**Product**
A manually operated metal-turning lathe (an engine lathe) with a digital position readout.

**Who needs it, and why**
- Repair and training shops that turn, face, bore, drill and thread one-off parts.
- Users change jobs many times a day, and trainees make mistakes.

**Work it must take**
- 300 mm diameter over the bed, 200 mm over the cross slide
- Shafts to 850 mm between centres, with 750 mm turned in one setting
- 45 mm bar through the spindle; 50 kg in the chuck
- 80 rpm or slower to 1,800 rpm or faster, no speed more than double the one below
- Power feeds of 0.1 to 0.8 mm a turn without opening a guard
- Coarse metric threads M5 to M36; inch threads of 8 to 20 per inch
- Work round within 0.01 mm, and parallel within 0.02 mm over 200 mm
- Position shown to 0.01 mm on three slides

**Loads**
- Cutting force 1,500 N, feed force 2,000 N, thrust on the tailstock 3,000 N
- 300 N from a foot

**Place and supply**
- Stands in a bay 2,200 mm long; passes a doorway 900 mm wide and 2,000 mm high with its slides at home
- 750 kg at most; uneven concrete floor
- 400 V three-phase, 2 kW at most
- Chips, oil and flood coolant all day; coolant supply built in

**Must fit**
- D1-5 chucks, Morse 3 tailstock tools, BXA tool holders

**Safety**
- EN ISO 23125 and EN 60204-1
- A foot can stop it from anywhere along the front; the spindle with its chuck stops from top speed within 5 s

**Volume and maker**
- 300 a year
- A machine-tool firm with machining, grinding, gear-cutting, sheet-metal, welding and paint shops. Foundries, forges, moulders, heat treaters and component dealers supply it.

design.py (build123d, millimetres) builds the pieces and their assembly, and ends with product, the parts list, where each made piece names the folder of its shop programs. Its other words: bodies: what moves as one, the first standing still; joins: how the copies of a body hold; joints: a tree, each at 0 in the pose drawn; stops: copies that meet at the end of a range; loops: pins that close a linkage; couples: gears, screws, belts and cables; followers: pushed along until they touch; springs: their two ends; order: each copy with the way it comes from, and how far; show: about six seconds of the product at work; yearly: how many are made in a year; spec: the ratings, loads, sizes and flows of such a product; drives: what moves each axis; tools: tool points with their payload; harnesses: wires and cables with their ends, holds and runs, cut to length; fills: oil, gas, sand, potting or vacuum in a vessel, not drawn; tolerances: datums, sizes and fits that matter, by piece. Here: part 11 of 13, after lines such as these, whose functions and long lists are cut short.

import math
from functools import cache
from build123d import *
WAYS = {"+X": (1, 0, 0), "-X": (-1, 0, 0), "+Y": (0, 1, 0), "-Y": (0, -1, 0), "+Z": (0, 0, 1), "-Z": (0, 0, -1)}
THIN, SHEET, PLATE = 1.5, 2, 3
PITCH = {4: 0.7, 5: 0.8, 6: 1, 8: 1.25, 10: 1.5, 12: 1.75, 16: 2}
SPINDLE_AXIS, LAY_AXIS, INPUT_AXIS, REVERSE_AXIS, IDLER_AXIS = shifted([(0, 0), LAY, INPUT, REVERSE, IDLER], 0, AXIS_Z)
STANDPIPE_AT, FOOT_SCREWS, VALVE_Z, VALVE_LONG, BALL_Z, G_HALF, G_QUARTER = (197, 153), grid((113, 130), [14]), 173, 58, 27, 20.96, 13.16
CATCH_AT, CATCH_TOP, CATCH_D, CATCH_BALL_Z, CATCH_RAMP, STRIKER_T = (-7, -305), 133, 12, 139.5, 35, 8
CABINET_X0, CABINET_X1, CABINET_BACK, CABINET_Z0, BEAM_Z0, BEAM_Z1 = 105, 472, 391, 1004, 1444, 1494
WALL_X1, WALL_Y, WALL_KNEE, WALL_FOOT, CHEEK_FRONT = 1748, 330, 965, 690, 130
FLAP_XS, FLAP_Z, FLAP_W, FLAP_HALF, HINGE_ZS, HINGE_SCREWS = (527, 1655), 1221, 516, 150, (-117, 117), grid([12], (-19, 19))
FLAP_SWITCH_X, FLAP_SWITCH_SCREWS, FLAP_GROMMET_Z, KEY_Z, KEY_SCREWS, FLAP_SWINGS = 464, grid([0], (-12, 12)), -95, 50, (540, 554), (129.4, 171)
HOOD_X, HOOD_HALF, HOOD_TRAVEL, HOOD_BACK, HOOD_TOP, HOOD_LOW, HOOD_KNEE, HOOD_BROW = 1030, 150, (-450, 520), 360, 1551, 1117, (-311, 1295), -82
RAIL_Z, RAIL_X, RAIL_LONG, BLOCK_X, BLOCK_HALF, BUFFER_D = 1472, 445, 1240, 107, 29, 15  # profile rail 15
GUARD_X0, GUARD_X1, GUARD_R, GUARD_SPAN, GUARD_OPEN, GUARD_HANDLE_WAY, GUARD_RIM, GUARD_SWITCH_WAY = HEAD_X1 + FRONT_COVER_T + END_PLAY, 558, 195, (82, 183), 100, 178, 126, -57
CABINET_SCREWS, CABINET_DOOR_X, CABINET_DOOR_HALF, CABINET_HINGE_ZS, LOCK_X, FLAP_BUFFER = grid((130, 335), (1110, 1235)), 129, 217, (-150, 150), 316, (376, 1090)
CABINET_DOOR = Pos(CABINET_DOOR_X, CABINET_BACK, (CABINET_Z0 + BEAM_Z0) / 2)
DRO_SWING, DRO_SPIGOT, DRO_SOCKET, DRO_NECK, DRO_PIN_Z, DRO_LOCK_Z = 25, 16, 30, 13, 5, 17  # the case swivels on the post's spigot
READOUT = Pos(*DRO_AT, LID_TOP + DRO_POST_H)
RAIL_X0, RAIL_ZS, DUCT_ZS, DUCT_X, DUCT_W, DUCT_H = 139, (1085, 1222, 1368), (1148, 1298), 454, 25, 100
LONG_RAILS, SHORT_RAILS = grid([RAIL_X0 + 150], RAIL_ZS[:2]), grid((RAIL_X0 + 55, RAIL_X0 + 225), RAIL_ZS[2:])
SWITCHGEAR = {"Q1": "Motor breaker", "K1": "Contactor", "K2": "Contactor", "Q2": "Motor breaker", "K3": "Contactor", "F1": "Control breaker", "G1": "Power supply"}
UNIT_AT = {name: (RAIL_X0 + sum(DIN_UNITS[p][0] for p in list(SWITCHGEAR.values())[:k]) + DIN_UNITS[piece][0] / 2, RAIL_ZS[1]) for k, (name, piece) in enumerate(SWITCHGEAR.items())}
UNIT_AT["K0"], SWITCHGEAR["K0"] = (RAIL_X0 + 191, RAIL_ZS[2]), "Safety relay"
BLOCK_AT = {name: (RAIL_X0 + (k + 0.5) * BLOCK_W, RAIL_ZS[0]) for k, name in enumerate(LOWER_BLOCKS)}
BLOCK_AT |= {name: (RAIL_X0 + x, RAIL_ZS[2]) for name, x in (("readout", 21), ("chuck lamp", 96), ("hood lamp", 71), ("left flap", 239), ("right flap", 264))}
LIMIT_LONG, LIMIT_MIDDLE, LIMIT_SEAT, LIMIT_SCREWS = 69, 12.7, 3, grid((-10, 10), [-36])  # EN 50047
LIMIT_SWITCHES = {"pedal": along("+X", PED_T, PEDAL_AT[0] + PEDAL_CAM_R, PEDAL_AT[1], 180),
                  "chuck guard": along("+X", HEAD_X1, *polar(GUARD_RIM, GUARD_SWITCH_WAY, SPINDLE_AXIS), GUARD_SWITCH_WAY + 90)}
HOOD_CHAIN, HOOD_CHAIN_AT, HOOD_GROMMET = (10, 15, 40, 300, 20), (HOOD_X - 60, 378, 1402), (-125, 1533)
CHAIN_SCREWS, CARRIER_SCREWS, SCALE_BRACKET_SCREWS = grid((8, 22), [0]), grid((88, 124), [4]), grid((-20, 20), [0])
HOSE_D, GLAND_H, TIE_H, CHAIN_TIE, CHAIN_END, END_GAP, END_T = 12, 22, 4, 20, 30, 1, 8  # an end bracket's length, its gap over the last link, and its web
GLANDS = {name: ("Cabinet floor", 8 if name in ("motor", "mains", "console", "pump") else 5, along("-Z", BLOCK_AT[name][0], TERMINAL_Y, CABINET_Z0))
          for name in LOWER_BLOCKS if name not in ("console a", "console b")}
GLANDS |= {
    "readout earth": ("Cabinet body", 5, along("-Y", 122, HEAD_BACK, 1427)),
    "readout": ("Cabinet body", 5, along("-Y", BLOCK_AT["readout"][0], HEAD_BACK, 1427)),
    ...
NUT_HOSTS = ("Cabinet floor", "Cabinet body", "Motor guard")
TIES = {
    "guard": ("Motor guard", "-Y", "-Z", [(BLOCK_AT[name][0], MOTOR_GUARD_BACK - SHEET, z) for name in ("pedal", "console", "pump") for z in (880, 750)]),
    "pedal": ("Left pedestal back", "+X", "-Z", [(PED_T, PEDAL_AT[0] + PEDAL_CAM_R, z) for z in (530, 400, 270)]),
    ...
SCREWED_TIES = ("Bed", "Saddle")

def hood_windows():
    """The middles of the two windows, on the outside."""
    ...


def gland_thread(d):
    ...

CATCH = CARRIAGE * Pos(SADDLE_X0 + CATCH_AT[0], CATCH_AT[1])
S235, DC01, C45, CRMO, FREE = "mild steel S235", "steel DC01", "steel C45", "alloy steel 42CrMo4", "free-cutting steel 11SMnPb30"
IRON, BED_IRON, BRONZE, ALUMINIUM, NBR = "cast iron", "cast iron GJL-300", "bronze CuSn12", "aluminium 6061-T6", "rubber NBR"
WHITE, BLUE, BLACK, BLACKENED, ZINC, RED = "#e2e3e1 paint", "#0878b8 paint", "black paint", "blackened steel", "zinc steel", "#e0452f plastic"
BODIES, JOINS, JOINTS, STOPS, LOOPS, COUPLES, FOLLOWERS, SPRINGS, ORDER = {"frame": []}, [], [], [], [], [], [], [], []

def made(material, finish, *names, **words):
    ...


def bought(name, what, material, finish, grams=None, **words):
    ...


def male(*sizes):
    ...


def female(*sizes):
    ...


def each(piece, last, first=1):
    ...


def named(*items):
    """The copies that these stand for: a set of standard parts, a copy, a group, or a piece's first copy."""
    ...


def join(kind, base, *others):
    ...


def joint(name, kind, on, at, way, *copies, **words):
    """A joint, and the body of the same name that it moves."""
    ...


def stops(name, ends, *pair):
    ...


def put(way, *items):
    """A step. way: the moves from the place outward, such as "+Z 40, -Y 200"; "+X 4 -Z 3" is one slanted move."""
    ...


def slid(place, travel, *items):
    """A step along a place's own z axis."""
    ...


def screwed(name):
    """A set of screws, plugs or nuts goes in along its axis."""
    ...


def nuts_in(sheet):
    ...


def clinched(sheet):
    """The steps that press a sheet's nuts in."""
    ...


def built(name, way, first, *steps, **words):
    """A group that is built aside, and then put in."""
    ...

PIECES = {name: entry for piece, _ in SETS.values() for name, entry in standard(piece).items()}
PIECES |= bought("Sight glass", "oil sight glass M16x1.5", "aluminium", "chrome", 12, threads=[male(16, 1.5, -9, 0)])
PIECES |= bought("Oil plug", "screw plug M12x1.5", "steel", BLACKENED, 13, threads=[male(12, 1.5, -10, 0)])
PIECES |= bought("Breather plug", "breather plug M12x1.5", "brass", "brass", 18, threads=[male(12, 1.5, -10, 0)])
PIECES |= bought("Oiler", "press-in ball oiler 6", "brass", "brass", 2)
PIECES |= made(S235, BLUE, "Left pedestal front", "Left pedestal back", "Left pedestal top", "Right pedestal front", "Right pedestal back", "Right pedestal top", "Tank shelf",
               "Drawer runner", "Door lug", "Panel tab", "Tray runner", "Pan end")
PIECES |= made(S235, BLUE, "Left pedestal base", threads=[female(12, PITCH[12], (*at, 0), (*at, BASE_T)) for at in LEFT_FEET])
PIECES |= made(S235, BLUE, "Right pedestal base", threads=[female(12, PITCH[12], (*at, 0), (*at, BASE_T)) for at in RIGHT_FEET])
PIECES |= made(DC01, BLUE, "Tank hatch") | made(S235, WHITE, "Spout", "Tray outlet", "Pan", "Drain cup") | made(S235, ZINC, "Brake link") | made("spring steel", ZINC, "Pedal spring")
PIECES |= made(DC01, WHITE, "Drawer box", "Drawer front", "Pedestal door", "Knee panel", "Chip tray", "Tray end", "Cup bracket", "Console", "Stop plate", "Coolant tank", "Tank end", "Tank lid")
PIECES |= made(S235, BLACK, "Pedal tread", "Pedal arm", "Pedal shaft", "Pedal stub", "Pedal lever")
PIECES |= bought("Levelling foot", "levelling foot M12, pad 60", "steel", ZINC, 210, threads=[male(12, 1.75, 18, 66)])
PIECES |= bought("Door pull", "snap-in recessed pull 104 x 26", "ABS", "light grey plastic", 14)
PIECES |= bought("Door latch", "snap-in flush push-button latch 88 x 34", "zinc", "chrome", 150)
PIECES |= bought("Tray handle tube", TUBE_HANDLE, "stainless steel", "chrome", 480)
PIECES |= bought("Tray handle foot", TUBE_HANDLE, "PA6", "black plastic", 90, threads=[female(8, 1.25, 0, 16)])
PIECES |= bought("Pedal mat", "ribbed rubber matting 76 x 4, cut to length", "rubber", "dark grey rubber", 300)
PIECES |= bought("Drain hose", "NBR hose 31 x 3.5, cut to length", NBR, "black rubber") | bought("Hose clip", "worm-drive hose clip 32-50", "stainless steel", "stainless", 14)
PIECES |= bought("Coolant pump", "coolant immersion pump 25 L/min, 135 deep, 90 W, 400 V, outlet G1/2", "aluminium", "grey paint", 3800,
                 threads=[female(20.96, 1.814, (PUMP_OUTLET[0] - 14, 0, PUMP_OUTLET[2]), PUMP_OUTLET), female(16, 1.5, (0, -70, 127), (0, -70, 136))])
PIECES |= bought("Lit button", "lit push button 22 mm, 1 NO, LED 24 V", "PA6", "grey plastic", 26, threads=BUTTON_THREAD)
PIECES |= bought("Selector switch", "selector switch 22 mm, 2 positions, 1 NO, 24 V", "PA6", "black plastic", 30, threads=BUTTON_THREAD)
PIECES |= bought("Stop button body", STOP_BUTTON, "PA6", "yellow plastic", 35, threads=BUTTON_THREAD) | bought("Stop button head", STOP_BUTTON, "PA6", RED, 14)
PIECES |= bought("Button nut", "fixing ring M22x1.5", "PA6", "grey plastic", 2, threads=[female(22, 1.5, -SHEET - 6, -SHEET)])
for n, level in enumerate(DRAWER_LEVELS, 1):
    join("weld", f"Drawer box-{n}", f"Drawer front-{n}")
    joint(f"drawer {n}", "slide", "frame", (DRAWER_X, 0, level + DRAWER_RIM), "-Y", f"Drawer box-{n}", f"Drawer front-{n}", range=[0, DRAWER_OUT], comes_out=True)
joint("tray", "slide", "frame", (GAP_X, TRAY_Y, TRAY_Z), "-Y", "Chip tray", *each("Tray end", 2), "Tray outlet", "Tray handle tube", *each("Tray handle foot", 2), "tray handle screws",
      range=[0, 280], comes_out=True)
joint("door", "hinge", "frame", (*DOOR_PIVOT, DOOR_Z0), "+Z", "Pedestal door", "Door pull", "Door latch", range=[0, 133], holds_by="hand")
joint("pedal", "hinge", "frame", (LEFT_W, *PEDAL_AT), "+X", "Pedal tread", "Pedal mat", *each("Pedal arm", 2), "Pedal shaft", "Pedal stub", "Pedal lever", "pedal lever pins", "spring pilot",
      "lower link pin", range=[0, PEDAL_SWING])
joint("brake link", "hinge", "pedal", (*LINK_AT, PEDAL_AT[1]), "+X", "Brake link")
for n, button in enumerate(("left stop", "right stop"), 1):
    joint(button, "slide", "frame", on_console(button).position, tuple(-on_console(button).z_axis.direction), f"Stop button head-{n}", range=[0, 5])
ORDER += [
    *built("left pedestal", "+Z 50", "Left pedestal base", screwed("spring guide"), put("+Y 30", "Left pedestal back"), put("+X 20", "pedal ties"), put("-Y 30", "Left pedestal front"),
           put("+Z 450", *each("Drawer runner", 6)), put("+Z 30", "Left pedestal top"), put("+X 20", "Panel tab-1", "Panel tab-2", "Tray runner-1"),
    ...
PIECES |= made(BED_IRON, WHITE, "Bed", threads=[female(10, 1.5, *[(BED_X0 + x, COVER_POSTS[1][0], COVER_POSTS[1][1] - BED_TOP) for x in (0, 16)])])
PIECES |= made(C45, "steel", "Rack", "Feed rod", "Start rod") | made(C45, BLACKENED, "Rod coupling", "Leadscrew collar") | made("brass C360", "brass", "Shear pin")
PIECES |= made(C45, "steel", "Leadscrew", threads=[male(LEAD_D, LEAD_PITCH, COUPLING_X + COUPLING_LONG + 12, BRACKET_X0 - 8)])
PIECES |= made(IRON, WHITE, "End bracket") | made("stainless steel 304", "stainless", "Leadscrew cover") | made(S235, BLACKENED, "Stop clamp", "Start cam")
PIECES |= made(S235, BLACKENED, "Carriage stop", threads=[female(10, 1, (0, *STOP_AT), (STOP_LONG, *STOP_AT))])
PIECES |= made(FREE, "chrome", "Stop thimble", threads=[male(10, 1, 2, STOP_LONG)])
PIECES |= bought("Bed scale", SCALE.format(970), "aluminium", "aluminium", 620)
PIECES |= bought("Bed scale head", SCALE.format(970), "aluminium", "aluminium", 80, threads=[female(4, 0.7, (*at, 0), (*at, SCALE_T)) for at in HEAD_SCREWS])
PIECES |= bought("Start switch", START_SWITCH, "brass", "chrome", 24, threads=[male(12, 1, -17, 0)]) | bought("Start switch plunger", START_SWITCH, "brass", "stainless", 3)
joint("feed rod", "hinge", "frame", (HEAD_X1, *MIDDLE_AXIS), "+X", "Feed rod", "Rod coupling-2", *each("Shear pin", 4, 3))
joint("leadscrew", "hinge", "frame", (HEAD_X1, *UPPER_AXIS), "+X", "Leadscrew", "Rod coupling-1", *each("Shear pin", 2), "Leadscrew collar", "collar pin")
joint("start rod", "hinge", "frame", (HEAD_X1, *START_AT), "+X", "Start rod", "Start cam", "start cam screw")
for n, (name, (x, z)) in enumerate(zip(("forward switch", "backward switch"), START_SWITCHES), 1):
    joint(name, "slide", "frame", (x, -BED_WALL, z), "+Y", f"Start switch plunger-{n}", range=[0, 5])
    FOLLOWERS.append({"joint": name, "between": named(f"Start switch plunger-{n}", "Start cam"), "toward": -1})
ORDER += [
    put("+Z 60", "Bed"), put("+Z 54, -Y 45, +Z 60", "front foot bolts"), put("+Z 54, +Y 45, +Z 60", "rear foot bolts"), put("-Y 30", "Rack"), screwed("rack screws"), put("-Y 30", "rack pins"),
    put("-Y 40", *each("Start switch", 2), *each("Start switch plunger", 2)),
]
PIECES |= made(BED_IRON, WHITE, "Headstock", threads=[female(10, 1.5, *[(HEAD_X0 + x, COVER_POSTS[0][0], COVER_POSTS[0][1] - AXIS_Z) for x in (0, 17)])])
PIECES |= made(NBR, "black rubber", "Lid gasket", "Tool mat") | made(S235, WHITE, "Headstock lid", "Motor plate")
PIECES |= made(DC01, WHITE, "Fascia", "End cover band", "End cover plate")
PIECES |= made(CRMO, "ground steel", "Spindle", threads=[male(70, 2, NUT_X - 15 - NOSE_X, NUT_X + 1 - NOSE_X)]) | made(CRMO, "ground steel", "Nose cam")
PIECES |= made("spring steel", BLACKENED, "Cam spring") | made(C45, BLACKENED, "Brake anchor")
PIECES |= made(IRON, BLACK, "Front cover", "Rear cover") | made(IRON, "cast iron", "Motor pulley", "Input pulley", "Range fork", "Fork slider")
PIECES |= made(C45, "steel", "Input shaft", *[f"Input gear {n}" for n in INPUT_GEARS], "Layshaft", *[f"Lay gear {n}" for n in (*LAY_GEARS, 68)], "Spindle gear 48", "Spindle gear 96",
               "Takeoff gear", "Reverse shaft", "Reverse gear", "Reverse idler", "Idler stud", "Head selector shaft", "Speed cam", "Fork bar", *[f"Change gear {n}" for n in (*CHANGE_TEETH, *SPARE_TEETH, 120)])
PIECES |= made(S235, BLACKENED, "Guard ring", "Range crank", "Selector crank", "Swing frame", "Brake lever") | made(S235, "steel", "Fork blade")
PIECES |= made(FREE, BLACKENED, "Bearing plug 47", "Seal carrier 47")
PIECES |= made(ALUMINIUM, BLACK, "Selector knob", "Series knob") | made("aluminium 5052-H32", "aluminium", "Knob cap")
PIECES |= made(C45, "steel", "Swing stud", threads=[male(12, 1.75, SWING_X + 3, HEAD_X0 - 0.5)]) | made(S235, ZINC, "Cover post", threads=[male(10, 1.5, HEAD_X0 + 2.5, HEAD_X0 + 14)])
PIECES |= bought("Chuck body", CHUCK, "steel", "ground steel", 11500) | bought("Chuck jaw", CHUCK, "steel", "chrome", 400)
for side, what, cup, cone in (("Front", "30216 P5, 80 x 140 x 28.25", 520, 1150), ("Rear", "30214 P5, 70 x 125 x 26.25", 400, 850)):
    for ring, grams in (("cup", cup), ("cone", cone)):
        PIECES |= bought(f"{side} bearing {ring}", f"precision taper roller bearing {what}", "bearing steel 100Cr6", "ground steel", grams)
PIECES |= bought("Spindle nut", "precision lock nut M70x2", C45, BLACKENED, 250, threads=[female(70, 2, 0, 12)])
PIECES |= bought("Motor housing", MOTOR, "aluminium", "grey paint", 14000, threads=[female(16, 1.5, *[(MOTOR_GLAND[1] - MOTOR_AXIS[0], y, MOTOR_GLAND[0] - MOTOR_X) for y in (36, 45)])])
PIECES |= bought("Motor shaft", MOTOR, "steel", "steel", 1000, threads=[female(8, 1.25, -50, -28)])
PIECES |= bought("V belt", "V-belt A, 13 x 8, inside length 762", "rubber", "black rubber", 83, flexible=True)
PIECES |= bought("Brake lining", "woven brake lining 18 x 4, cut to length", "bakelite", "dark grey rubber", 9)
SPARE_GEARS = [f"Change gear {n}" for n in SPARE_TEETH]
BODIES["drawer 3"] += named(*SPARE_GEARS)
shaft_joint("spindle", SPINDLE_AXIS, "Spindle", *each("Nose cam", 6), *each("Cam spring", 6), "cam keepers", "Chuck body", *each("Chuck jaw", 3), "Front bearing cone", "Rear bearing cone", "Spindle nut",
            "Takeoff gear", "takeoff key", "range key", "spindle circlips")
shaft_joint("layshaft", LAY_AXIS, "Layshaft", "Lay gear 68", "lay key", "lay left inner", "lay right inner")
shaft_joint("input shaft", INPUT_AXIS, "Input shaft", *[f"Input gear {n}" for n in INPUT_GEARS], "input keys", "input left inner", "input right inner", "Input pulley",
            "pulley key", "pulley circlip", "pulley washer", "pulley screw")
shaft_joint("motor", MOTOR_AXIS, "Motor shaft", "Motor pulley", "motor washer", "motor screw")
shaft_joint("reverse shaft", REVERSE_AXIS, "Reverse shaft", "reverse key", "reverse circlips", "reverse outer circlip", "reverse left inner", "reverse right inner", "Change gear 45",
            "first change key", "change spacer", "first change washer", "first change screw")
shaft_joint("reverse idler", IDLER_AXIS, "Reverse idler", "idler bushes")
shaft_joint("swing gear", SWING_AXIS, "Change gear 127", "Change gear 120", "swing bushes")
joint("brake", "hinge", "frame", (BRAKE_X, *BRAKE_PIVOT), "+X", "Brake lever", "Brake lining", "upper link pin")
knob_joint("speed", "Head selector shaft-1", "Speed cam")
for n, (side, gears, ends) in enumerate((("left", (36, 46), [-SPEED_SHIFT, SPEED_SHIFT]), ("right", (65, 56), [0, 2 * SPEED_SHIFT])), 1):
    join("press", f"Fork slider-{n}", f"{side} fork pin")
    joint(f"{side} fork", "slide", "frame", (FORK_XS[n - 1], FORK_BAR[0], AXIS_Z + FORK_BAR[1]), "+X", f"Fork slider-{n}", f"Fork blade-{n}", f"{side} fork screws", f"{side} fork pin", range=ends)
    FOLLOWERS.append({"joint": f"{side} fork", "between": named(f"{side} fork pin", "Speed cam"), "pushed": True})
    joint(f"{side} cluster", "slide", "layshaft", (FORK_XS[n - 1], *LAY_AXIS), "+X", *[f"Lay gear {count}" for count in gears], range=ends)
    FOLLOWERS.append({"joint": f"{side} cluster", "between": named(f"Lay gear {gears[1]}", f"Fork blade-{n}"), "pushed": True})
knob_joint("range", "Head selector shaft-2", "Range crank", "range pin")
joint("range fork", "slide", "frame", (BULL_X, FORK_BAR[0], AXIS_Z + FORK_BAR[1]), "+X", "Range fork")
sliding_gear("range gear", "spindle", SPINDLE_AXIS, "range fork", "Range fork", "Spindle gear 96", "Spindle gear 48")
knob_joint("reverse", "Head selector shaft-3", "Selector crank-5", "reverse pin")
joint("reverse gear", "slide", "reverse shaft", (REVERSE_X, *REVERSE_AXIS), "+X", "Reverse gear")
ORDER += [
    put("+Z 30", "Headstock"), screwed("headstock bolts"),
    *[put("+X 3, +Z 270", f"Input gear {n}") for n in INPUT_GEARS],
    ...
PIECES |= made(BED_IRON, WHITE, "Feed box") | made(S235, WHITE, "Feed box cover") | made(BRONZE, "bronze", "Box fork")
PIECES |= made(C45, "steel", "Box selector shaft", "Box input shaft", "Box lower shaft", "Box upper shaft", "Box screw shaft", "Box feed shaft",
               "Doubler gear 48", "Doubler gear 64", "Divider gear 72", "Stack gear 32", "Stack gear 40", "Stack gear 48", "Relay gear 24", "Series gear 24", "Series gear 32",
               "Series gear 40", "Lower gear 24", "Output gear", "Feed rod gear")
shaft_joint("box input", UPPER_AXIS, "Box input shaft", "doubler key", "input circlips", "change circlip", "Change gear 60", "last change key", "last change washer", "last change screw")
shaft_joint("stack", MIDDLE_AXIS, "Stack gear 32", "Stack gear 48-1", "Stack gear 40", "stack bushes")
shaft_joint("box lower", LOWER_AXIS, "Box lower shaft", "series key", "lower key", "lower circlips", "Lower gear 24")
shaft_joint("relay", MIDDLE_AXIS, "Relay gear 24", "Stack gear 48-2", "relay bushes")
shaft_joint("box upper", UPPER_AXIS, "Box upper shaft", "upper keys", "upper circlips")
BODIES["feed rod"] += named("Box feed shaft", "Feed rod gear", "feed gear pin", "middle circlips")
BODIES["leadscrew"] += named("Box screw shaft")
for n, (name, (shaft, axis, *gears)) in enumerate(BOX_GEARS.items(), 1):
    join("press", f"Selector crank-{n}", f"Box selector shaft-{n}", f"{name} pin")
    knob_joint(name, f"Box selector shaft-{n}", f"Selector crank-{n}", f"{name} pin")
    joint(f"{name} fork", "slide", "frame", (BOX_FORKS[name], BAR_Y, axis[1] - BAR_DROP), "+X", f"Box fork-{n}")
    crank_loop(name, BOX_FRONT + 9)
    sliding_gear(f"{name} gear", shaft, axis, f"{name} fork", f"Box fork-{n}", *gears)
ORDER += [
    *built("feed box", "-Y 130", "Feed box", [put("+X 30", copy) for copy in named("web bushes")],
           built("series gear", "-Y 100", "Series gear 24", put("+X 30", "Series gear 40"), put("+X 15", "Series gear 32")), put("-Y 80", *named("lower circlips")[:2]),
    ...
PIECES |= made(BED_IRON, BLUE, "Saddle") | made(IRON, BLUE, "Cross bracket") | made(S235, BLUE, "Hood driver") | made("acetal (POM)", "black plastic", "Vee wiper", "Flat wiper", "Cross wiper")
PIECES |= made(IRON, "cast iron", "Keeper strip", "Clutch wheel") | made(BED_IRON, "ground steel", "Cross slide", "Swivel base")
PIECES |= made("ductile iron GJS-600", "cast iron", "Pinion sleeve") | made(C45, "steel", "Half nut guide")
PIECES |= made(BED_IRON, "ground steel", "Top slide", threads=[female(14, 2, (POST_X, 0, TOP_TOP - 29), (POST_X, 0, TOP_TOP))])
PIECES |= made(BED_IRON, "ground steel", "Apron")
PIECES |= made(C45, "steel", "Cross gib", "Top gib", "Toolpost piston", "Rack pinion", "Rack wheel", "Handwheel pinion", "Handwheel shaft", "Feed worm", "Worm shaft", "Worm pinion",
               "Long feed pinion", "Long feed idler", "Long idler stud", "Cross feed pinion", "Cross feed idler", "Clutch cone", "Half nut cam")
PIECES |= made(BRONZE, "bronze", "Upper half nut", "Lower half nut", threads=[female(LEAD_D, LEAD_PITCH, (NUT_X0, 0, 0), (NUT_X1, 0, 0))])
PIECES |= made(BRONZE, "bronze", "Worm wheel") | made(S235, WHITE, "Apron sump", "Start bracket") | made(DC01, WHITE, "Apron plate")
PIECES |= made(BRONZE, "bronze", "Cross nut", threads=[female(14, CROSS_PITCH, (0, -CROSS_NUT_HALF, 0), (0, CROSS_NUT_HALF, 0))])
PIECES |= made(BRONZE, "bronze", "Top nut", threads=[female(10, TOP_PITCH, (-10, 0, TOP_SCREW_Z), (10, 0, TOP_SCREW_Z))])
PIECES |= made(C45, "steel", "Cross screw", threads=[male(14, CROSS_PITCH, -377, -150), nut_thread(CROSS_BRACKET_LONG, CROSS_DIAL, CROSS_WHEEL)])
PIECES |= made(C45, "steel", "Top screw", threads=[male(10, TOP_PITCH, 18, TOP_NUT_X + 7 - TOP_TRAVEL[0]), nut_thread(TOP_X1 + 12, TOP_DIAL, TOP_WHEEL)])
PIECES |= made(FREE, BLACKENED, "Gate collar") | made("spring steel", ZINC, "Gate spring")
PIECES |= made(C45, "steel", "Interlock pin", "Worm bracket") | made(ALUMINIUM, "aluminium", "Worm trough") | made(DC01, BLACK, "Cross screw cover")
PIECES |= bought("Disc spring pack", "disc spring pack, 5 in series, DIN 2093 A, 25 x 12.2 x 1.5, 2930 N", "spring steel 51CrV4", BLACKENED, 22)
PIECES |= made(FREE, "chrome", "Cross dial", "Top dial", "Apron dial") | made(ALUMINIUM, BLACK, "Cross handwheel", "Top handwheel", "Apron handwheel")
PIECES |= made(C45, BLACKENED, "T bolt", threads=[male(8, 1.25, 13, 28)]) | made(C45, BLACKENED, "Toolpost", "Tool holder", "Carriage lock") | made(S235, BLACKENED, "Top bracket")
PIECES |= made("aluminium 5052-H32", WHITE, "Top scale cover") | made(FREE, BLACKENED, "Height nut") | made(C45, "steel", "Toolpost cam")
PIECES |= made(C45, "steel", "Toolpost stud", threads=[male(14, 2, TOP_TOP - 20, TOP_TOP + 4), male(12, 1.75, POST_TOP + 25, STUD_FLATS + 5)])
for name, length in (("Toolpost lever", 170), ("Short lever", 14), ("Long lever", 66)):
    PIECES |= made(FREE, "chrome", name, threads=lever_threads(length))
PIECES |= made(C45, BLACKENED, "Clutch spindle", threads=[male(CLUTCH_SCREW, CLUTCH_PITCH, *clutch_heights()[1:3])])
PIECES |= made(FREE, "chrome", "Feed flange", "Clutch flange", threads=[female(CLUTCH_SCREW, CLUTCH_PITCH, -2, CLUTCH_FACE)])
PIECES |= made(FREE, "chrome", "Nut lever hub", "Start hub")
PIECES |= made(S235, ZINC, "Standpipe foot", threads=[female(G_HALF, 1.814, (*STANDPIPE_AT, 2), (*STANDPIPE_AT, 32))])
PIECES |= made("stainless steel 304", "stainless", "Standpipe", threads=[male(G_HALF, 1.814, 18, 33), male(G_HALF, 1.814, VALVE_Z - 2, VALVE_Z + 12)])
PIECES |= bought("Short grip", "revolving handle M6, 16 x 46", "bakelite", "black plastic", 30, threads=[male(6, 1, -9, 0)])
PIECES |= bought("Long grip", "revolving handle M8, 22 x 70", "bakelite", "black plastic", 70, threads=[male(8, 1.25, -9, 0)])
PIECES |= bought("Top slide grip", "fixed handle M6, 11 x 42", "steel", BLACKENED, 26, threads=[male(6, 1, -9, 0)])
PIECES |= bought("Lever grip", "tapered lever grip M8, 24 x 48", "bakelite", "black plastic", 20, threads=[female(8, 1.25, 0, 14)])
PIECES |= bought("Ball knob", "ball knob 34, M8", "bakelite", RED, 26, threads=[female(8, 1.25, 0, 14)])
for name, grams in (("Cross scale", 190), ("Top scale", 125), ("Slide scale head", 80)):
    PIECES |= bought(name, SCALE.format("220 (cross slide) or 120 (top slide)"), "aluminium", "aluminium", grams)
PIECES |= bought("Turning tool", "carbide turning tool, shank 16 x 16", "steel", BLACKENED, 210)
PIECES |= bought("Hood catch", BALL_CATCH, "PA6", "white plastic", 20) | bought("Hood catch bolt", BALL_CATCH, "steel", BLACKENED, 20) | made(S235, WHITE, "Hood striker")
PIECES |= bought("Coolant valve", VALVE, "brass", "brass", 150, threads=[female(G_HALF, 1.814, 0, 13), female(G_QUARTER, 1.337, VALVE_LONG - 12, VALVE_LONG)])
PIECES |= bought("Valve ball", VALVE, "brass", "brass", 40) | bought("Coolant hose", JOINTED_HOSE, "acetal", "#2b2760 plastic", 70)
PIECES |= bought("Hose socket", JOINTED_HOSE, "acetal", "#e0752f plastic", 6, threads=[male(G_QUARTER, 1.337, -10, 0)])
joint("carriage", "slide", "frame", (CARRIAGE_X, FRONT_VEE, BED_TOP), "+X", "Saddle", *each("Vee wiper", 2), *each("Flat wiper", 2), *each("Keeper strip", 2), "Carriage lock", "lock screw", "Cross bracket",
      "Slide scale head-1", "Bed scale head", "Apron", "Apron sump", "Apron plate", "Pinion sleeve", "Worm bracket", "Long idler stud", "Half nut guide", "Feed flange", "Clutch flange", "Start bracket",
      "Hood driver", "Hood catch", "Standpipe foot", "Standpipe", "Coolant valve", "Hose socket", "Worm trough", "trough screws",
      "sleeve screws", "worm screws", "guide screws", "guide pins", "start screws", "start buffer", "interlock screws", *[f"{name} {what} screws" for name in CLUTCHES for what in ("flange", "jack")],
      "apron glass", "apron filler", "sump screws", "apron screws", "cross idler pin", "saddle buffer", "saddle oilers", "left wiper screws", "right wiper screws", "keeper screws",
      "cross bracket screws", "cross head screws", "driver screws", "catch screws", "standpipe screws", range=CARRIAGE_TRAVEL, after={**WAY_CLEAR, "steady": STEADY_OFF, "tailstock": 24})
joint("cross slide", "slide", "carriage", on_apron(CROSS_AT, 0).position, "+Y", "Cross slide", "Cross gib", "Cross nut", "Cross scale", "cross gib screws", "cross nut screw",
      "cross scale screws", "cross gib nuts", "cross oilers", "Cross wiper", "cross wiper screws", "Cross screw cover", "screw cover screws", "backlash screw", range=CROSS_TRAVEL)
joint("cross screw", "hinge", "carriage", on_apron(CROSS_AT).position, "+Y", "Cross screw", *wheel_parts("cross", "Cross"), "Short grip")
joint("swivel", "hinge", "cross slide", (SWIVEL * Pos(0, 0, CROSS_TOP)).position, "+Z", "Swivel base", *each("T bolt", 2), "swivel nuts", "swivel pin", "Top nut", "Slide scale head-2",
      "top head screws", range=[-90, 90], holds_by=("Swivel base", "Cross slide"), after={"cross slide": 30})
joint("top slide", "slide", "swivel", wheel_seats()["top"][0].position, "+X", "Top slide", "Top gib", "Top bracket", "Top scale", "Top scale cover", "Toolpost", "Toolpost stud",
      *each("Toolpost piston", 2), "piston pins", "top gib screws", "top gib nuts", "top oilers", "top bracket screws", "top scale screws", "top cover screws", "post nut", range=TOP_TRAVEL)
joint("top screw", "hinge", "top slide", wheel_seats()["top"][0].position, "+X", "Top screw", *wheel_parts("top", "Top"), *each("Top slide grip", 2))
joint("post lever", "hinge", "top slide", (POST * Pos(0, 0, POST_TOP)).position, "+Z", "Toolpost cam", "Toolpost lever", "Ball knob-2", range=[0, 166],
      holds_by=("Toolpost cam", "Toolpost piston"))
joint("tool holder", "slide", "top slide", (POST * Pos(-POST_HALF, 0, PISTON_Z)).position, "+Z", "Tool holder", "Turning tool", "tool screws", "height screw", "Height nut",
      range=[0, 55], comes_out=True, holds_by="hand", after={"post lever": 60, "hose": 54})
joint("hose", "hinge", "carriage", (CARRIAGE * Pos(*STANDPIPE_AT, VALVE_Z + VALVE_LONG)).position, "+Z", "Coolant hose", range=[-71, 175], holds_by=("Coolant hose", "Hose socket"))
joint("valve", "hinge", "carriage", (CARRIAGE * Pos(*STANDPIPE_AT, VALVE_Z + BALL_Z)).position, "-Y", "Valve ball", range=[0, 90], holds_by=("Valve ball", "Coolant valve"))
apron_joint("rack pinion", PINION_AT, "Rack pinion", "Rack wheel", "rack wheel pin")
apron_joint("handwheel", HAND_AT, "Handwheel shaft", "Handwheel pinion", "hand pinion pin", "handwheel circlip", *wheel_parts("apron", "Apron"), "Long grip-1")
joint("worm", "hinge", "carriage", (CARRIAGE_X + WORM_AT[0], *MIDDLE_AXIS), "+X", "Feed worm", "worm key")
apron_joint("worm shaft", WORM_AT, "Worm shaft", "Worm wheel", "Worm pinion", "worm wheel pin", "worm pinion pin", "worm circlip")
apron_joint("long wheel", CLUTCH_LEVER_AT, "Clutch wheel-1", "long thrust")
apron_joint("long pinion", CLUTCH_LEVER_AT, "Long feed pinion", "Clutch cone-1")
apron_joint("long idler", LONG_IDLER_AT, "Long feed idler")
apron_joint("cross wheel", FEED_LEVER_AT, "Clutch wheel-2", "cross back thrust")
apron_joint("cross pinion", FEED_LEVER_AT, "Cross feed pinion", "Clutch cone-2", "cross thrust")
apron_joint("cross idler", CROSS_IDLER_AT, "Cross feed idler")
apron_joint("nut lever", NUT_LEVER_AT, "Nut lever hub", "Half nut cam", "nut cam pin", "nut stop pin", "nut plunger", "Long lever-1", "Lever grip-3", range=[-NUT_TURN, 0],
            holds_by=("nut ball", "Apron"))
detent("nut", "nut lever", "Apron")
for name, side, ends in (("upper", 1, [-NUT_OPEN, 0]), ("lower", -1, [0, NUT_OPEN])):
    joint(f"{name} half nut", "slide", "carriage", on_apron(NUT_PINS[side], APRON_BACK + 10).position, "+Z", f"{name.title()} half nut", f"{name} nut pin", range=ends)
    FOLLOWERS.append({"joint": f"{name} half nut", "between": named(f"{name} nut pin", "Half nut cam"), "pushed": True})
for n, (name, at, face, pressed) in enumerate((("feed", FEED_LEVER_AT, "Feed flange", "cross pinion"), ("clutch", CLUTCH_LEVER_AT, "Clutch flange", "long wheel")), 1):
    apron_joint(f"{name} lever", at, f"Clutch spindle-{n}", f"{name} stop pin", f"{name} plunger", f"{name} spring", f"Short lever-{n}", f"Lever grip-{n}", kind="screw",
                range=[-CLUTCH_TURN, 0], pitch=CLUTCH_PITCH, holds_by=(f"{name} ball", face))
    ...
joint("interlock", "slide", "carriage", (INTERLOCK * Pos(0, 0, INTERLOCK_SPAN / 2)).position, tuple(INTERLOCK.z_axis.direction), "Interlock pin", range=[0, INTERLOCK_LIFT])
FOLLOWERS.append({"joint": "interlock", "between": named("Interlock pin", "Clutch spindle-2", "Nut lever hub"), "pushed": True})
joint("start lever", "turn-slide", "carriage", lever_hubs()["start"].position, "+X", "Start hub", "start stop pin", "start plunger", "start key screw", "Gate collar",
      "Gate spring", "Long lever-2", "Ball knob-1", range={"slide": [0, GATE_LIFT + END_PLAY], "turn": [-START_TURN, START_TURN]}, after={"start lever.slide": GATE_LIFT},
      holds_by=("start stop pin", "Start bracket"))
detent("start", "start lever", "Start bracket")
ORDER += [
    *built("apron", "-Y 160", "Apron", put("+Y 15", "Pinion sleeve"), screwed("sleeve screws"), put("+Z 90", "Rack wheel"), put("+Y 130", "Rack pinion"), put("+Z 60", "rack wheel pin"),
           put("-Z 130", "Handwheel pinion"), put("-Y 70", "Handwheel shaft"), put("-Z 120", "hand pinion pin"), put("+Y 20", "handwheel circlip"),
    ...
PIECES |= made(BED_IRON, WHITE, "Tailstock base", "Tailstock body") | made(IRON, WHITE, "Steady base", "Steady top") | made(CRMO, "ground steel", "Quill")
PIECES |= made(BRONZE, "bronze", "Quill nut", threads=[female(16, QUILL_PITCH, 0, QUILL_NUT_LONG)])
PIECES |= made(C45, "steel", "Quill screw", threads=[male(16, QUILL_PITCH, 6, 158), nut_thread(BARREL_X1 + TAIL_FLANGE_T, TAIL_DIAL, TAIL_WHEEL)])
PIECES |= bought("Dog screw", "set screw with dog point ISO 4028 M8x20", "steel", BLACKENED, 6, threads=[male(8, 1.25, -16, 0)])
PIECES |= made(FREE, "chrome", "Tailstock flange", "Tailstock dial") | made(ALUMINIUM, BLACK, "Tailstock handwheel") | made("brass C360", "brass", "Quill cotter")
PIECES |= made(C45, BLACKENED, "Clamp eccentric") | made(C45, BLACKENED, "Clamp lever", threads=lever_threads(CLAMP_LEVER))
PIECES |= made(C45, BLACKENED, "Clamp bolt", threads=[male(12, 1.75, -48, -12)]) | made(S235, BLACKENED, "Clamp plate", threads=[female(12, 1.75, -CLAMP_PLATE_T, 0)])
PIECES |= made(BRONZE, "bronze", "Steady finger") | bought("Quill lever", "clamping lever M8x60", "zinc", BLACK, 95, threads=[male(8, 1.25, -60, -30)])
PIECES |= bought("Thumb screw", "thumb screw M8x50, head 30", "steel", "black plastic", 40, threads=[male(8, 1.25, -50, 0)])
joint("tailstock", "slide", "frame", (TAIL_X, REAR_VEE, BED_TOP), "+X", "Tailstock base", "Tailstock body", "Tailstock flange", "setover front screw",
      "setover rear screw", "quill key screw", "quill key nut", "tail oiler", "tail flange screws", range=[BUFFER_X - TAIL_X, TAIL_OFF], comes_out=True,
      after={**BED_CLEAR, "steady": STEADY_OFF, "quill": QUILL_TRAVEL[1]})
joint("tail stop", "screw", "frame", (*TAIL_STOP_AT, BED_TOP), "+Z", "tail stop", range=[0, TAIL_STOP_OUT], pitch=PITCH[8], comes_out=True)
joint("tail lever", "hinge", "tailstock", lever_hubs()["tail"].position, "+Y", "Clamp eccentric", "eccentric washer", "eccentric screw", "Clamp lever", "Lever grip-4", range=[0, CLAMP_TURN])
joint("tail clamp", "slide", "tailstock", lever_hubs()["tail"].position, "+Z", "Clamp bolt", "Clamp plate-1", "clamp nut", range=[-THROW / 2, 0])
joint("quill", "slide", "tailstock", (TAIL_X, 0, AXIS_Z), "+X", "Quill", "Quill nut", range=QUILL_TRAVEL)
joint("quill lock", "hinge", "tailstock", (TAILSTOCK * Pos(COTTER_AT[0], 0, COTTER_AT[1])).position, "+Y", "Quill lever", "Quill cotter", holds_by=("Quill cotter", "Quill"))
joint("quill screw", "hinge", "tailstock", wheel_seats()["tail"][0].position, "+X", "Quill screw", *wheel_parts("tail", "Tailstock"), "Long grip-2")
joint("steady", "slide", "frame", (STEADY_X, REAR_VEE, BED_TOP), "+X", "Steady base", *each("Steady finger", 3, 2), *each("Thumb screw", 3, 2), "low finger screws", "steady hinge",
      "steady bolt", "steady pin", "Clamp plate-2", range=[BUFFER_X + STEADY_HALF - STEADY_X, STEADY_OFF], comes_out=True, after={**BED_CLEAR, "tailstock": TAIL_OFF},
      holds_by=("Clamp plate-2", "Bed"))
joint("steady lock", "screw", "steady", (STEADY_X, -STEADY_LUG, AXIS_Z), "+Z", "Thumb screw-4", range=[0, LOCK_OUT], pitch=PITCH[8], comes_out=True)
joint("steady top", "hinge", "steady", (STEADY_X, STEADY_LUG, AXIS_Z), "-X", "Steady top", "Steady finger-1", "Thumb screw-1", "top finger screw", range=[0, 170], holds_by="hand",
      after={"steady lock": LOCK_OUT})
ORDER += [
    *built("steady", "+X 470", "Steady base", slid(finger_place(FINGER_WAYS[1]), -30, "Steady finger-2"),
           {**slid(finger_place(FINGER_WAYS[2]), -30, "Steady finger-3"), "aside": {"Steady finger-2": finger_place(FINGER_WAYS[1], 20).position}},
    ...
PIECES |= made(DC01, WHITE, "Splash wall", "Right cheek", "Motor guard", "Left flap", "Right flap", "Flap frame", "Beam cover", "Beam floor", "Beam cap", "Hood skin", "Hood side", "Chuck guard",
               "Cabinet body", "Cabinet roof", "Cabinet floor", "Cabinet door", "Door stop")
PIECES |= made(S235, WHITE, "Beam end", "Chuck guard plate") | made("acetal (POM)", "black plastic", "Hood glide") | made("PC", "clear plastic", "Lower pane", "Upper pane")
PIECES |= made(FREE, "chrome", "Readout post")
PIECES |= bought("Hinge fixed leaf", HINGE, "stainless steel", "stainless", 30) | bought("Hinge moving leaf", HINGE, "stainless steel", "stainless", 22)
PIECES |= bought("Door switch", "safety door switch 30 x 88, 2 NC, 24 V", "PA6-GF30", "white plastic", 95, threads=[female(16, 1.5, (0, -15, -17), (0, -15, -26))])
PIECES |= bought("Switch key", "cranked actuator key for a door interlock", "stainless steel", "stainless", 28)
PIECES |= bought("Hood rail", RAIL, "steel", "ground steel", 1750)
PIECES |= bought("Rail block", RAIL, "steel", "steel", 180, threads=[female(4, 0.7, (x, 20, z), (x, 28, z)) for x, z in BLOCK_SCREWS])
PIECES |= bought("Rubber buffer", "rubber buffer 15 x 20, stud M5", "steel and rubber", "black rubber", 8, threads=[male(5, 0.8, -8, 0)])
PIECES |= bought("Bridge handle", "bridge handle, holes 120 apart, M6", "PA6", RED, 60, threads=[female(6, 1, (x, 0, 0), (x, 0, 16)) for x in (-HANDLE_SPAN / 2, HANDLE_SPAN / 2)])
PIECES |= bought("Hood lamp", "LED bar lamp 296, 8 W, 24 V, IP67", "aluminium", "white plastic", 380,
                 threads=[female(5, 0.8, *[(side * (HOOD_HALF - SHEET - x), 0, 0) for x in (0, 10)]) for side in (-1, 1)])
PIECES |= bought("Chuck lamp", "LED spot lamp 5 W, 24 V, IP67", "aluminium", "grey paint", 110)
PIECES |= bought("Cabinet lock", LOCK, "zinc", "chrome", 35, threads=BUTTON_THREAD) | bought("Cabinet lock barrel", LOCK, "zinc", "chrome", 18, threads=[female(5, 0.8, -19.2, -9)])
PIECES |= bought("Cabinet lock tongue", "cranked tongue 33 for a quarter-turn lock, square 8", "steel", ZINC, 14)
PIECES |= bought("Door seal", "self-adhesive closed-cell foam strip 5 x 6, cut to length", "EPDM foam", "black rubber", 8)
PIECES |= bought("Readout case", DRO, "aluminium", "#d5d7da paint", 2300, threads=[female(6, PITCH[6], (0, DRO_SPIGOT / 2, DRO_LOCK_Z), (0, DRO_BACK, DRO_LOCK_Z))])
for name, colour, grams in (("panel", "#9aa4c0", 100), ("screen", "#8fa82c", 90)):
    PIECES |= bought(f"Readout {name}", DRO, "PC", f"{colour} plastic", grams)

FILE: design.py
join("weld", "Splash wall", "Right cheek", "Motor guard", *each("Flap frame", 2))
join("weld", "Beam cover", "Beam floor", *each("Beam end", 2))
join("weld", "Hood skin", *each("Hood side", 2), "Hood striker", "lower pane studs", "upper pane studs")
join("weld", "Chuck guard plate", "Chuck guard")
join("weld", "Cabinet body", "Cabinet roof", "Cabinet floor")
join("weld", "Door stop", "Cabinet body", "Cabinet roof", "Cabinet floor")
join("glue", "Door stop", "Door seal")
join("weld", "End cover plate", "End cover band")
# A hand holds the chuck guard only on its way: shut and open, its weight keeps it on its pin. The flaps are kept shut by their switches' keys
join("press", "Readout post", "readout pin")
joint("readout", "hinge", "frame", READOUT.position, "+Z", "Readout case", "Readout panel", "Readout screen", "readout clamp screw", range=[-DRO_SWING, DRO_SWING],
      holds_by=("readout clamp screw", "Readout post"))
stops("readout", [-DRO_SWING, DRO_SWING], "Readout case", "readout pin")
joint("chuck guard", "hinge", "frame", (GUARD_X0, *SPINDLE_AXIS), "-X", "Chuck guard", "Chuck guard plate", "Bridge handle-2", "guard handle screws", range=[0, GUARD_OPEN], holds_by="hand")
joint("hood", "slide", "frame", (HOOD_X, WALL_Y + 10, RAIL_Z), "+X", "Hood skin", *each("Hood side", 2), *each("Hood glide", 2), *each("Rail block", 2), "Lower pane", "Upper pane",
      "Bridge handle-1", "Hood lamp", "hood screws", "hood left screws", "hood right screws", "hood handle screws", "Hood striker",
      *[f"{name} pane {what}" for name in ("lower", "upper") for what in ("studs", "washers", "nuts")], range=HOOD_TRAVEL)
# The catch takes the hood along with the carriage; a push of 40 N on the handle frees it
joint("hood catch", "slide", "carriage", (CATCH * Pos(0, 0, CATCH_TOP)).position, "-Z", "Hood catch bolt", range=[0, 5])
FOLLOWERS.append({"joint": "hood catch", "between": named("Hood catch bolt", "Hood striker"), "toward": -1})
for n, (name, way, swing) in enumerate((("left flap", "+Z", FLAP_SWINGS[0]), ("right flap", "-Z", FLAP_SWINGS[1])), 1):
    joint(name, "hinge", "frame", (FLAP_XS[n - 1], WALL_Y + 4, FLAP_Z), way, name.capitalize(), f"Door switch-{n}", *each("Hinge moving leaf", 2 * n, 2 * n - 1), f"{name} moving screws",
          f"{name} switch screws", *nuts_in(name.capitalize()), range=[0, swing], holds_by="hand")
joint("cabinet door", "hinge", "frame", (CABINET_DOOR * Pos(0, 4)).position, "+Z", "Cabinet door", *each("Hinge moving leaf", 6, 5), "cabinet door moving screws", "Cabinet lock",
      "Button nut-7", *nuts_in("Cabinet door"), range=[0, 171], holds_by="hand", after={"cabinet lock": 90})
joint("cabinet lock", "hinge", "cabinet door", (CABINET_DOOR * Pos(LOCK_X, 0)).position, "+Y", "Cabinet lock barrel", "Cabinet lock tongue", "tongue screw")
stops("left flap", FLAP_SWINGS[:1], "Left flap", "Rubber buffer-3")
stops("chuck guard", (0, GUARD_OPEN), "Chuck guard plate", "guard pin")
for n, end in enumerate(HOOD_TRAVEL, 1):
    stops("hood", [end], f"Rail block-{n}", f"Rubber buffer-{n}")

# Electrics and coolant line
LIMIT_SWITCH = "safety limit switch EN 50047, sprung plunger, 2 NC forced open, 24 V"
PIECES |= made("galvanised steel DX51D", ZINC, "Mounting plate") | made(S235, BLACKENED, "Pedal cam")
PIECES |= made(DC01, WHITE, "Chain shelf", "Chain carrier", "Scale bracket", "Hood chain shelf")
PIECES |= bought("Carriage chain end", "moving end bracket for a drag chain 18 x 37, R75, with tie plate and two M4 inserts", "PA6-GF30", "black plastic", 32,
                 threads=[female(4, PITCH[4], (*at, END_GAP), (*at, END_GAP + END_T)) for at in CHAIN_SCREWS])
PIECES |= bought("Hood chain end", "moving end bracket for a drag chain 10 x 15, R40, with tie plate and two M4 inserts in its side", "PA6-GF30", "black plastic", 20,
                 threads=[female(4, PITCH[4], *[(x, HOOD_BACK - HOOD_CHAIN_AT[1] + y, END_GAP + END_T / 2) for y in (0, 9)]) for x, _ in CHAIN_SCREWS])
for name, what, material, finish, grams in (
        ("Din rail", "DIN rail 35 x 7.5, 300 long", "steel", ZINC, 100), ("Short din rail", "DIN rail 35 x 7.5, 110 long", "steel", ZINC, 37),
        ("Terminal block", "DIN rail push-in terminals 4 mm2, block of 4, with bridges", "PA6", "grey plastic", 36),
        ("Motor breaker", "motor protection switch 400 V, to 4 A", "PA6", "grey plastic", 260), ("Contactor", "contactor 9 A, 400 V, 1 NC, coil 24 V 2.4 W", "PA6", "grey plastic", 320),
        ("Control breaker", "circuit breaker 2 poles, 2 A, 400 V", "PA6", "white plastic", 220), ("Power supply", "DIN rail power supply 400 V to 24 V, 2.5 A", "aluminium", "aluminium", 400),
        ("Safety relay", "two-channel safety relay 45 wide with start loop, 24 V", "PA6", "yellow plastic", 190),
        ("Wiring duct", "slotted wiring duct 25 x 100, cut to 300", "PVC", "grey plastic", 60), ("Wiring duct lid", "wiring duct lid 25, cut to 300", "PVC", "grey plastic", 18),
        ("Main switch", "main switch 3 poles, 16 A, 400 V, lockable, cut-out 46 x 46", "PA6", "red plastic", 180), ("Limit switch plunger", LIMIT_SWITCH, "steel", "steel", 8),
        ("Safety sensor", "magnetic safety switch 36 x 16 x 13, shut by steel within 4 mm, two channels, 24 V, with lead", "PA6-GF30", "red plastic", 14),
        ("Carriage chain", "drag chain 18 x 37, R75, 23 links, with its fixed end bracket", "PA6-GF30", "black plastic", 380),
        ("Hood chain", "drag chain 10 x 15, R40, 33 links, with its fixed end bracket", "PA6-GF30", "black plastic", 115),
        ("Grommet", "rubber grommet 12x8x2 (hole, bore, sheet)", NBR, "black rubber", None), ("Tie mount", "steel cable tie mount, 30 long, to weld or screw on, hole M4", S235, WHITE, None)):
    PIECES |= bought(name, what, material, finish, grams)
PIECES |= bought("Limit switch", LIMIT_SWITCH, "PA6-GF30", "dark grey plastic", 85, threads=[female(16, 1.5, *[(0, y - LIMIT_LONG, LIMIT_MIDDLE) for y in (0, 9)])])
PIECES |= bought("Hose elbow", "swivel elbow G1/2 with union nut for hose 12 x 9", "brass", "chrome", 100, threads=[male(G_HALF, 1.814, -10, 0)])
PIECES |= bought("Gland nut", "gland lock nut M16x1.5", "PA6", "black plastic", threads=[female(16, 1.5, 0, 4)])
PIECES |= bought("Earth lock washer", "serrated lock washer M6, 6.4 x 11 x 1", "spring steel", ZINC)
PIECES |= bought("Weld stud", "weld stud M6x25 with large flange 11", S235, "copper", threads=[male(6, 1, 1, 25)])
for d in (5, 8, HOSE_D):
    size = gland_thread(d)
    PIECES |= bought(f"Cable gland {d}", f"cable gland M{size}x1.5 with strain relief, for {d} mm", "PA6", "black plastic", threads=[male(size, 1.5, 8 - size, 0)])

UNIT_COPIES = {name: f"{piece}-{[other for other in SWITCHGEAR if SWITCHGEAR[other] == piece].index(name) + 1}" for name, piece in SWITCHGEAR.items()}
UNIT_COPIES |= dict(zip(BLOCK_AT, each("Terminal block", len(BLOCK_AT))))
for name, (x, z) in (UNIT_AT | BLOCK_AT).items():
    join("snap", f"Din rail-{RAIL_ZS.index(z) + 1}" if z < RAIL_ZS[2] else f"Short din rail-{1 + (x > LONG_RAILS[0][0])}", UNIT_COPIES[name])
for duct in each("Wiring duct", 3):
    join("snap", duct, duct.replace("duct", "duct lid"))
for name, (host, *_) in TIES.items():
    if host not in SCREWED_TIES:
        join("weld", host, f"{name} ties")
join("weld", "Cabinet body", "plate studs", "earth stud")
join("weld", "Cabinet door", "door stud")
join("weld", "Splash wall", "Chain shelf", "Hood chain shelf")
# Each drag chain is drawn along by its end bracket, which is screwed to the carriage or the hood; its links are one stiff piece that stays with the frame
BODIES["pedal"] += named("Pedal cam", "pedal cam screw")
BODIES["carriage"] += named("Chain carrier", "Scale bracket", "carrier screws", "scale bracket screws", "bed head screws", "Hose elbow-2", "saddle ties", "saddle tie screws",
                            "carrier ties", "Carriage chain end", "chain end screws")
BODIES["hood"] += named("Hood chain end", "hood end screws", "hood ties", "hood grommet")
BODIES["cabinet door"] += named("door stud", "door washer", "door nut")
for side in ("left", "right"):
    BODIES[f"{side} flap"] += named(f"{side} flap ties", f"{side} hinge ties", f"{side} grommet", f"{side} flap switch gland")

for n, ((name, place), cam) in enumerate(zip(LIMIT_SWITCHES.items(), ("Pedal cam", "Chuck guard plate")), 1):
    joint(f"{name} switch", "slide", "frame", (place * Pos(0, -20, LIMIT_MIDDLE)).position, tuple(-place.y_axis.direction), f"Limit switch plunger-{n}", range=[0, 6])
    FOLLOWERS.append({"joint": f"{name} switch", "between": named(f"Limit switch plunger-{n}", cam), "toward": -1})


def gland_steps(host, cornered=()):
    """cornered: the way in of each nut that can't be reached straight."""
    names = [name for name in GLANDS if GLANDS[name][0] == host]
    nuts = [put(cornered[name], f"{name} gland nut") if name in cornered else screwed(f"{name} gland nut") for name in names if host in NUT_HOSTS]
    return [screwed(f"{name} gland") for name in names] + nuts


def hinge_steps(name, n):
    return [put("+Y 20", *each("Hinge fixed leaf", 2 * n, 2 * n - 1), *each("Hinge moving leaf", 2 * n, 2 * n - 1)), screwed(f"{name} moving screws")]


ORDER += [
    put("+Y 20", "Scale bracket"), screwed("scale bracket screws"), screwed("bed head screws"), put("-Z 15", "Hose elbow-2"),
    *[screwed(f"{name} {what}") for name in ("bed", "bed end", "saddle") for what in ("ties", "tie screws")],
    *[step for host in ("Bed", "Left pedestal back", "Right pedestal back") for step in gland_steps(host)], put("+Z 20", "coolant gland"),
    *built("guard switch", "+Y 4 -Z 7, +X 45", "Limit switch-2 + Limit switch plunger-2", screwed("chuck guard switch gland")), put("+X 60, +Y 200", "guard switch screws"),
    *built("wall", "+Y 200", "Splash wall", clinched("Splash wall"), put("+X 30", "Right cheek"),
           built("motor guard", "-X 20", "Motor guard", screwed("guard ties"), gland_steps("Motor guard")),
           built("shelf", "-Y 20", "Chain shelf", clinched("Chain shelf")), built("hood shelf", "+Y 20", "Hood chain shelf", clinched("Hood chain shelf")),
           put("-Y 20", *each("Flap frame", 2)), put("+Y 20", "wall ties", "lamp wall ties"), put("+Z 20", "shelf ties", "hood shelf ties"),
           put("+Z 20, -Y 80", "Carriage chain"), screwed("chain screws")),
    screwed("wall screws"),
    *built("carrier", "+Z 24, +Y 50, +Z 60", "Chain carrier", screwed("carrier ties"), put("-Z 20", "Carriage chain end"), screwed("chain end screws")), screwed("carrier screws"),
    *built("cabinet", "+Z 26, +Y 200", "Cabinet body", clinched("Cabinet body"), put("-Z 20", "Cabinet floor"), put("+Z 450", "Door stop"), put("+Z 20", "Cabinet roof"), put("+Y 15", "Door seal"),
           put("+X 80, +Y 130", "earth stud"), put("+Y 30, +X 40, +Y 190", *named("plate studs")[::2]), put("+Y 220", *named("plate studs")[1::2]), screwed("cabinet ties"), screwed("cabinet top ties"), put("+X 80, +Y 200", "inside ties"),
           gland_steps("Cabinet body", {"readout earth": "+Y 30, +X 60 -Z 40, +Y 180", "readout": "+Y 30, -Z 30, +Y 180", "right flap": "-X 40, -Z 30, +Y 80"}),
           gland_steps("Cabinet floor"), put("+X 12", "Rubber buffer-3"), put("-X 15", "Safety sensor"), screwed("sensor screws")),
    put("+Y 40, +X 40, +Y 170", "cabinet screws"),
    *[step for n, side in ((1, "left"), (2, "right")) for step in (
        *built(f"{side} flap", "+Y 80", f"{side.title()} flap", clinched(f"{side.title()} flap"), put("+Y 10", f"{side} flap ties", f"{side} hinge ties", f"{side} grommet"),
               put("-Y 20", f"Door switch-{n}"), screwed(f"{side} flap switch screws"), screwed(f"{side} flap switch gland"), hinge_steps(f"{side} flap", n)), screwed(f"{side} flap fixed screws"))],
    put("-Y 40, +Z 200", *each("Switch key", 2)), screwed("key screws"),
    *built("beam", "+Z 40", "Beam cover", clinched("Beam cover"), put("-Z 60", *each("Beam end", 2)), built("beam floor", "-Z 20", "Beam floor", clinched("Beam floor")),
           put("-X 10", "Beam cap-1"), put("+X 10", "Beam cap-2"),
           screwed("left cap screws"), screwed("right cap screws"), put("-Z 10", "Chuck lamp", "beam ties"), screwed("chuck lamp screws"),
           put("+Y 20", "Hood rail", *each("Rail block", 2)), {**screwed("rail screws"), "aside": {"Rail block-1": (-40, 0, 0), "Rail block-2": (-20, 0, 0)}},
           put("+Y 12", *each("Rubber buffer", 2))),
    screwed("beam screws"), put("-Z 22, +Y 100", "roof screws"),
    *built("hood", "+X 900", "Hood skin", built("hood side", "-X 20", "Hood side-1", screwed("hood ties")), put("+X 20", "Hood side-2"),
           put("+Y 20", "Hood chain end"), screwed("hood end screws"), put("+Y 20", "hood grommet"), put("-Z 25", "Hood striker"),
           [slid(place, -20, item) for name, place in zip(("lower", "upper"), hood_windows()) for item in (f"{name} pane studs", f"{name.title()} pane", f"{name} pane washers", f"{name} pane nuts")],
           put("-Z 30", *each("Hood glide", 2), "Hood lamp"), put("-Y 15", "Bridge handle-1"), screwed("hood left screws"), screwed("hood right screws"),
           screwed("hood handle screws"), aside={"Hood catch bolt-1": (0, 0, -5)}),
    screwed("hood screws"), put("+X 40, +Z 20, +Y 50", "Hood chain"), screwed("hood chain screws"), put("+Y 190", "plate seats"),
    put("+Z 20", "Readout post"), screwed("readout screws"), put("-X 30", "readout pin"), put("+Z 35", "Readout case", "Readout panel", "Readout screen"), screwed("readout clamp screw"),
    *built("panel", "+Y 15, -X 3.2, +Y 190", "Mounting plate", clinched("Mounting plate"), put("+Y 20", *each("Din rail", 2), *each("Short din rail", 2), *each("Wiring duct", 3)),
           screwed("din rail screws"), put("+Y 110", "duct screws"), put("+Y 70", *list(UNIT_COPIES.values())[::2]), put("+Y 120", *list(UNIT_COPIES.values())[1::2])),
    put("+Y 185", "plate nuts"), put("-X 70", "Main switch"), screwed("main switch screws"), *[put("+X 22, +Y 50, +X 30, +Y 60", name) for name in ("earth washer", "earth nut")],
    put("+Y 15, -X 6, +Y 100", "Wiring duct lid-3"), put("+Y 120", *each("Wiring duct lid", 2)),
    *built("cabinet door", "-X 6, +Y 80", "Cabinet door", clinched("Cabinet door"), put("-Y 10", "door stud"), put("-Y 26", "door washer"), put("-Y 26", "door nut"),
           put("+Y 45", "Cabinet lock", "Cabinet lock barrel"), put("-Y 40", "Button nut-7"), put("-Y 25", "Cabinet lock tongue"), screwed("tongue screw"), hinge_steps("cabinet door", 3)),
]
ORDER[-1]["turn"] = {"at": (CABINET_X1 - SHEET, CABINET_BACK - 18, CABINET_Z0), "axis": WAYS["+Z"], "angle": -1}
ORDER += [
    screwed("cabinet door fixed screws"), put("-X 18", *each("Cover post", 2)),
    *built("end cover", "-X 100", "End cover plate", put("+X 20", "End cover band")), screwed("end cover screws"),
    put("+Y 40", "Knee panel-2", "Tank hatch"), screwed("rear panel screws"), screwed("hatch screws"),
    *[step for n in (1, 2, 3) for step in built(f"drawer {n}", "-Y 400", f"Drawer box-{n}", put("-Y 20", f"Drawer front-{n}"),
                                                [put("+Z 20", *SPARE_GEARS)] * (n == 3))],
    *built("tray", "-Y 460", "Chip tray", put("-Y 20", "Tray end-1"), put("+Y 20", "Tray end-2"), put("-Z 20", "Tray outlet"), put("-Y 20", "Tray handle tube", *each("Tray handle foot", 2)),
           screwed("tray handle screws")),
]

# Wiring and coolant line
# Supplies: 3 x 400 V and PE, 4 A, through the main switch; 24 V, 2.5 A, from G1 behind the breaker F1.
# Motor, 1.5 kW, 3.5 A: breaker Q1, reversing contactors K1 and K2 that lock each other out; cable "Motor".
# Coolant pump, 90 W, 0.3 A: breaker Q2 and contactor K3; cable in "Right pedestal". Q2 is listed as Q1's twin, but bought with the range 0.25 to 0.4 A
# Both stop buttons, the chuck guard, the end cover, both flaps and the brake pedal lie in series, in two channels, on the safety relay K0. It feeds
# the contactors' coils, and only resets with the start lever in the middle.
# The start switches and the jog button pull K1 or K2, the coolant switch K3. Lamps (13 W) and readout (15 W) run on 24 V; the readout feeds the scales with 5 V.
HARNESSES, PHASES, EARTH = [], ("brown", "black", "grey"), "green-yellow"
INTERLOCKS = ("console a", "right stop", "chuck guard", "end cover", "left flap", "right flap", "pedal")
CORE_COLOURS = ("brown", "white", "blue", "black", "grey", "pink", "red", "violet", "green", "yellow", "orange", "turquoise")
CUT_LENGTHS = {
    "Console": [68, 185, 135, 275, 125, 195, 36],
    "Mains": [68, 185, 43],
    "Motor": [68, 120],
    "End cover": [71, 190],
    "Pedal": [71, 185, 135, 275, 315, 135, 135, 95],
    "Chuck guard": [71, 215],
    "Forward": [71, 360, 135],
    "Backward": [71, 330, 135],
    "Left flap": [205, 205, 155, 135, 135, 180],
    "Right flap": [165, 95, 190, 225, 220, 220, 220, 230, 135, 135, 135, 180],
    "Readout": [90, 290],
    "Chuck lamp": [240, 150, 46],
    "Hood lamp": [365, 165, 190, 150, 775, 200, 155, 145, 220, 100],
    "Right pedestal": [68, 185, 135, 310, 260, 260, 260, 260, 200, 330, 71, 185, 225, 130, 220, 125],
    "Readout earth": [100, 140, 310],
    "Door earth": [260],
    "Scales": [340, 176, 63, 220, 190, 325, 102, 848, 285, 165, 165, 165, 165, 195, 135, 300, 155, 220, 375, 350, 340],
    "Coolant": [385, 275, 395, 835, 270],
}


def phases(prefix):
    return [f"{prefix}L{n}" for n in (1, 2, 3)]


# The nets on each block of terminals, and on the upper and lower terminals of each unit.
BLOCK_NETS = {name: [f"{channel}{k + step}" for channel in "AB" for step in (0, 1)] for k, name in enumerate(INTERLOCKS)} | {
    "mains": [*phases(""), "PE"], "motor": [*phases("M"), "PE"], "pump": [*phases("P"), "PE"], "console": ["+24V", "0V", "ON", "COOL"], "console b": ["+24V", "LIGHT", "ON", "FWD"],
    "forward": ["ON", "FWD", "R0", "R1"], "backward": ["ON", "BACK", "R1", "R2"], "readout": ["+24V", "0V"], "chuck lamp": ["LIGHT", "0V"], "hood lamp": ["LIGHT", "0V"]}
UNIT_NETS = {
    "Q1": (phases("1"), phases("2")), "K1": ([*phases("2"), "BACK", "C1"], [*phases("M"), "C2", "0V"]), "K2": ([*phases("2"), "FWD", "C2"], [*phases("M")[::-1], "C1", "0V"]),
    "Q2": (phases("1"), phases("3")), "K3": ([*phases("3"), "COOL"], [*phases("P"), "0V"]), "F1": (phases("1")[:2], phases("4")[:2]),
    "G1": (["+24V", "0V"], [*phases("4")[:2], "PE"]), "K0": ([], ["+24V", "0V", "A0", "A7", "B0", "B7", "R0", "R2", "ON"])}


def amps(net):
    return 0 if net == "PE" else {"": 4, "1": 4, "2": 3.5, "M": 3.5}.get(net[:-2], 0.3) if net[-2:-1] == "L" else {"+24V": 1.5, "0V": 1.5, "LIGHT": 0.6}.get(net, 0.2)


def end_at(copy, by, at, out, **words):
    return {"on": named(copy)[0], "by": by, "at": at, "out": WAYS.get(out, out) if isinstance(out, str) else out, **words}
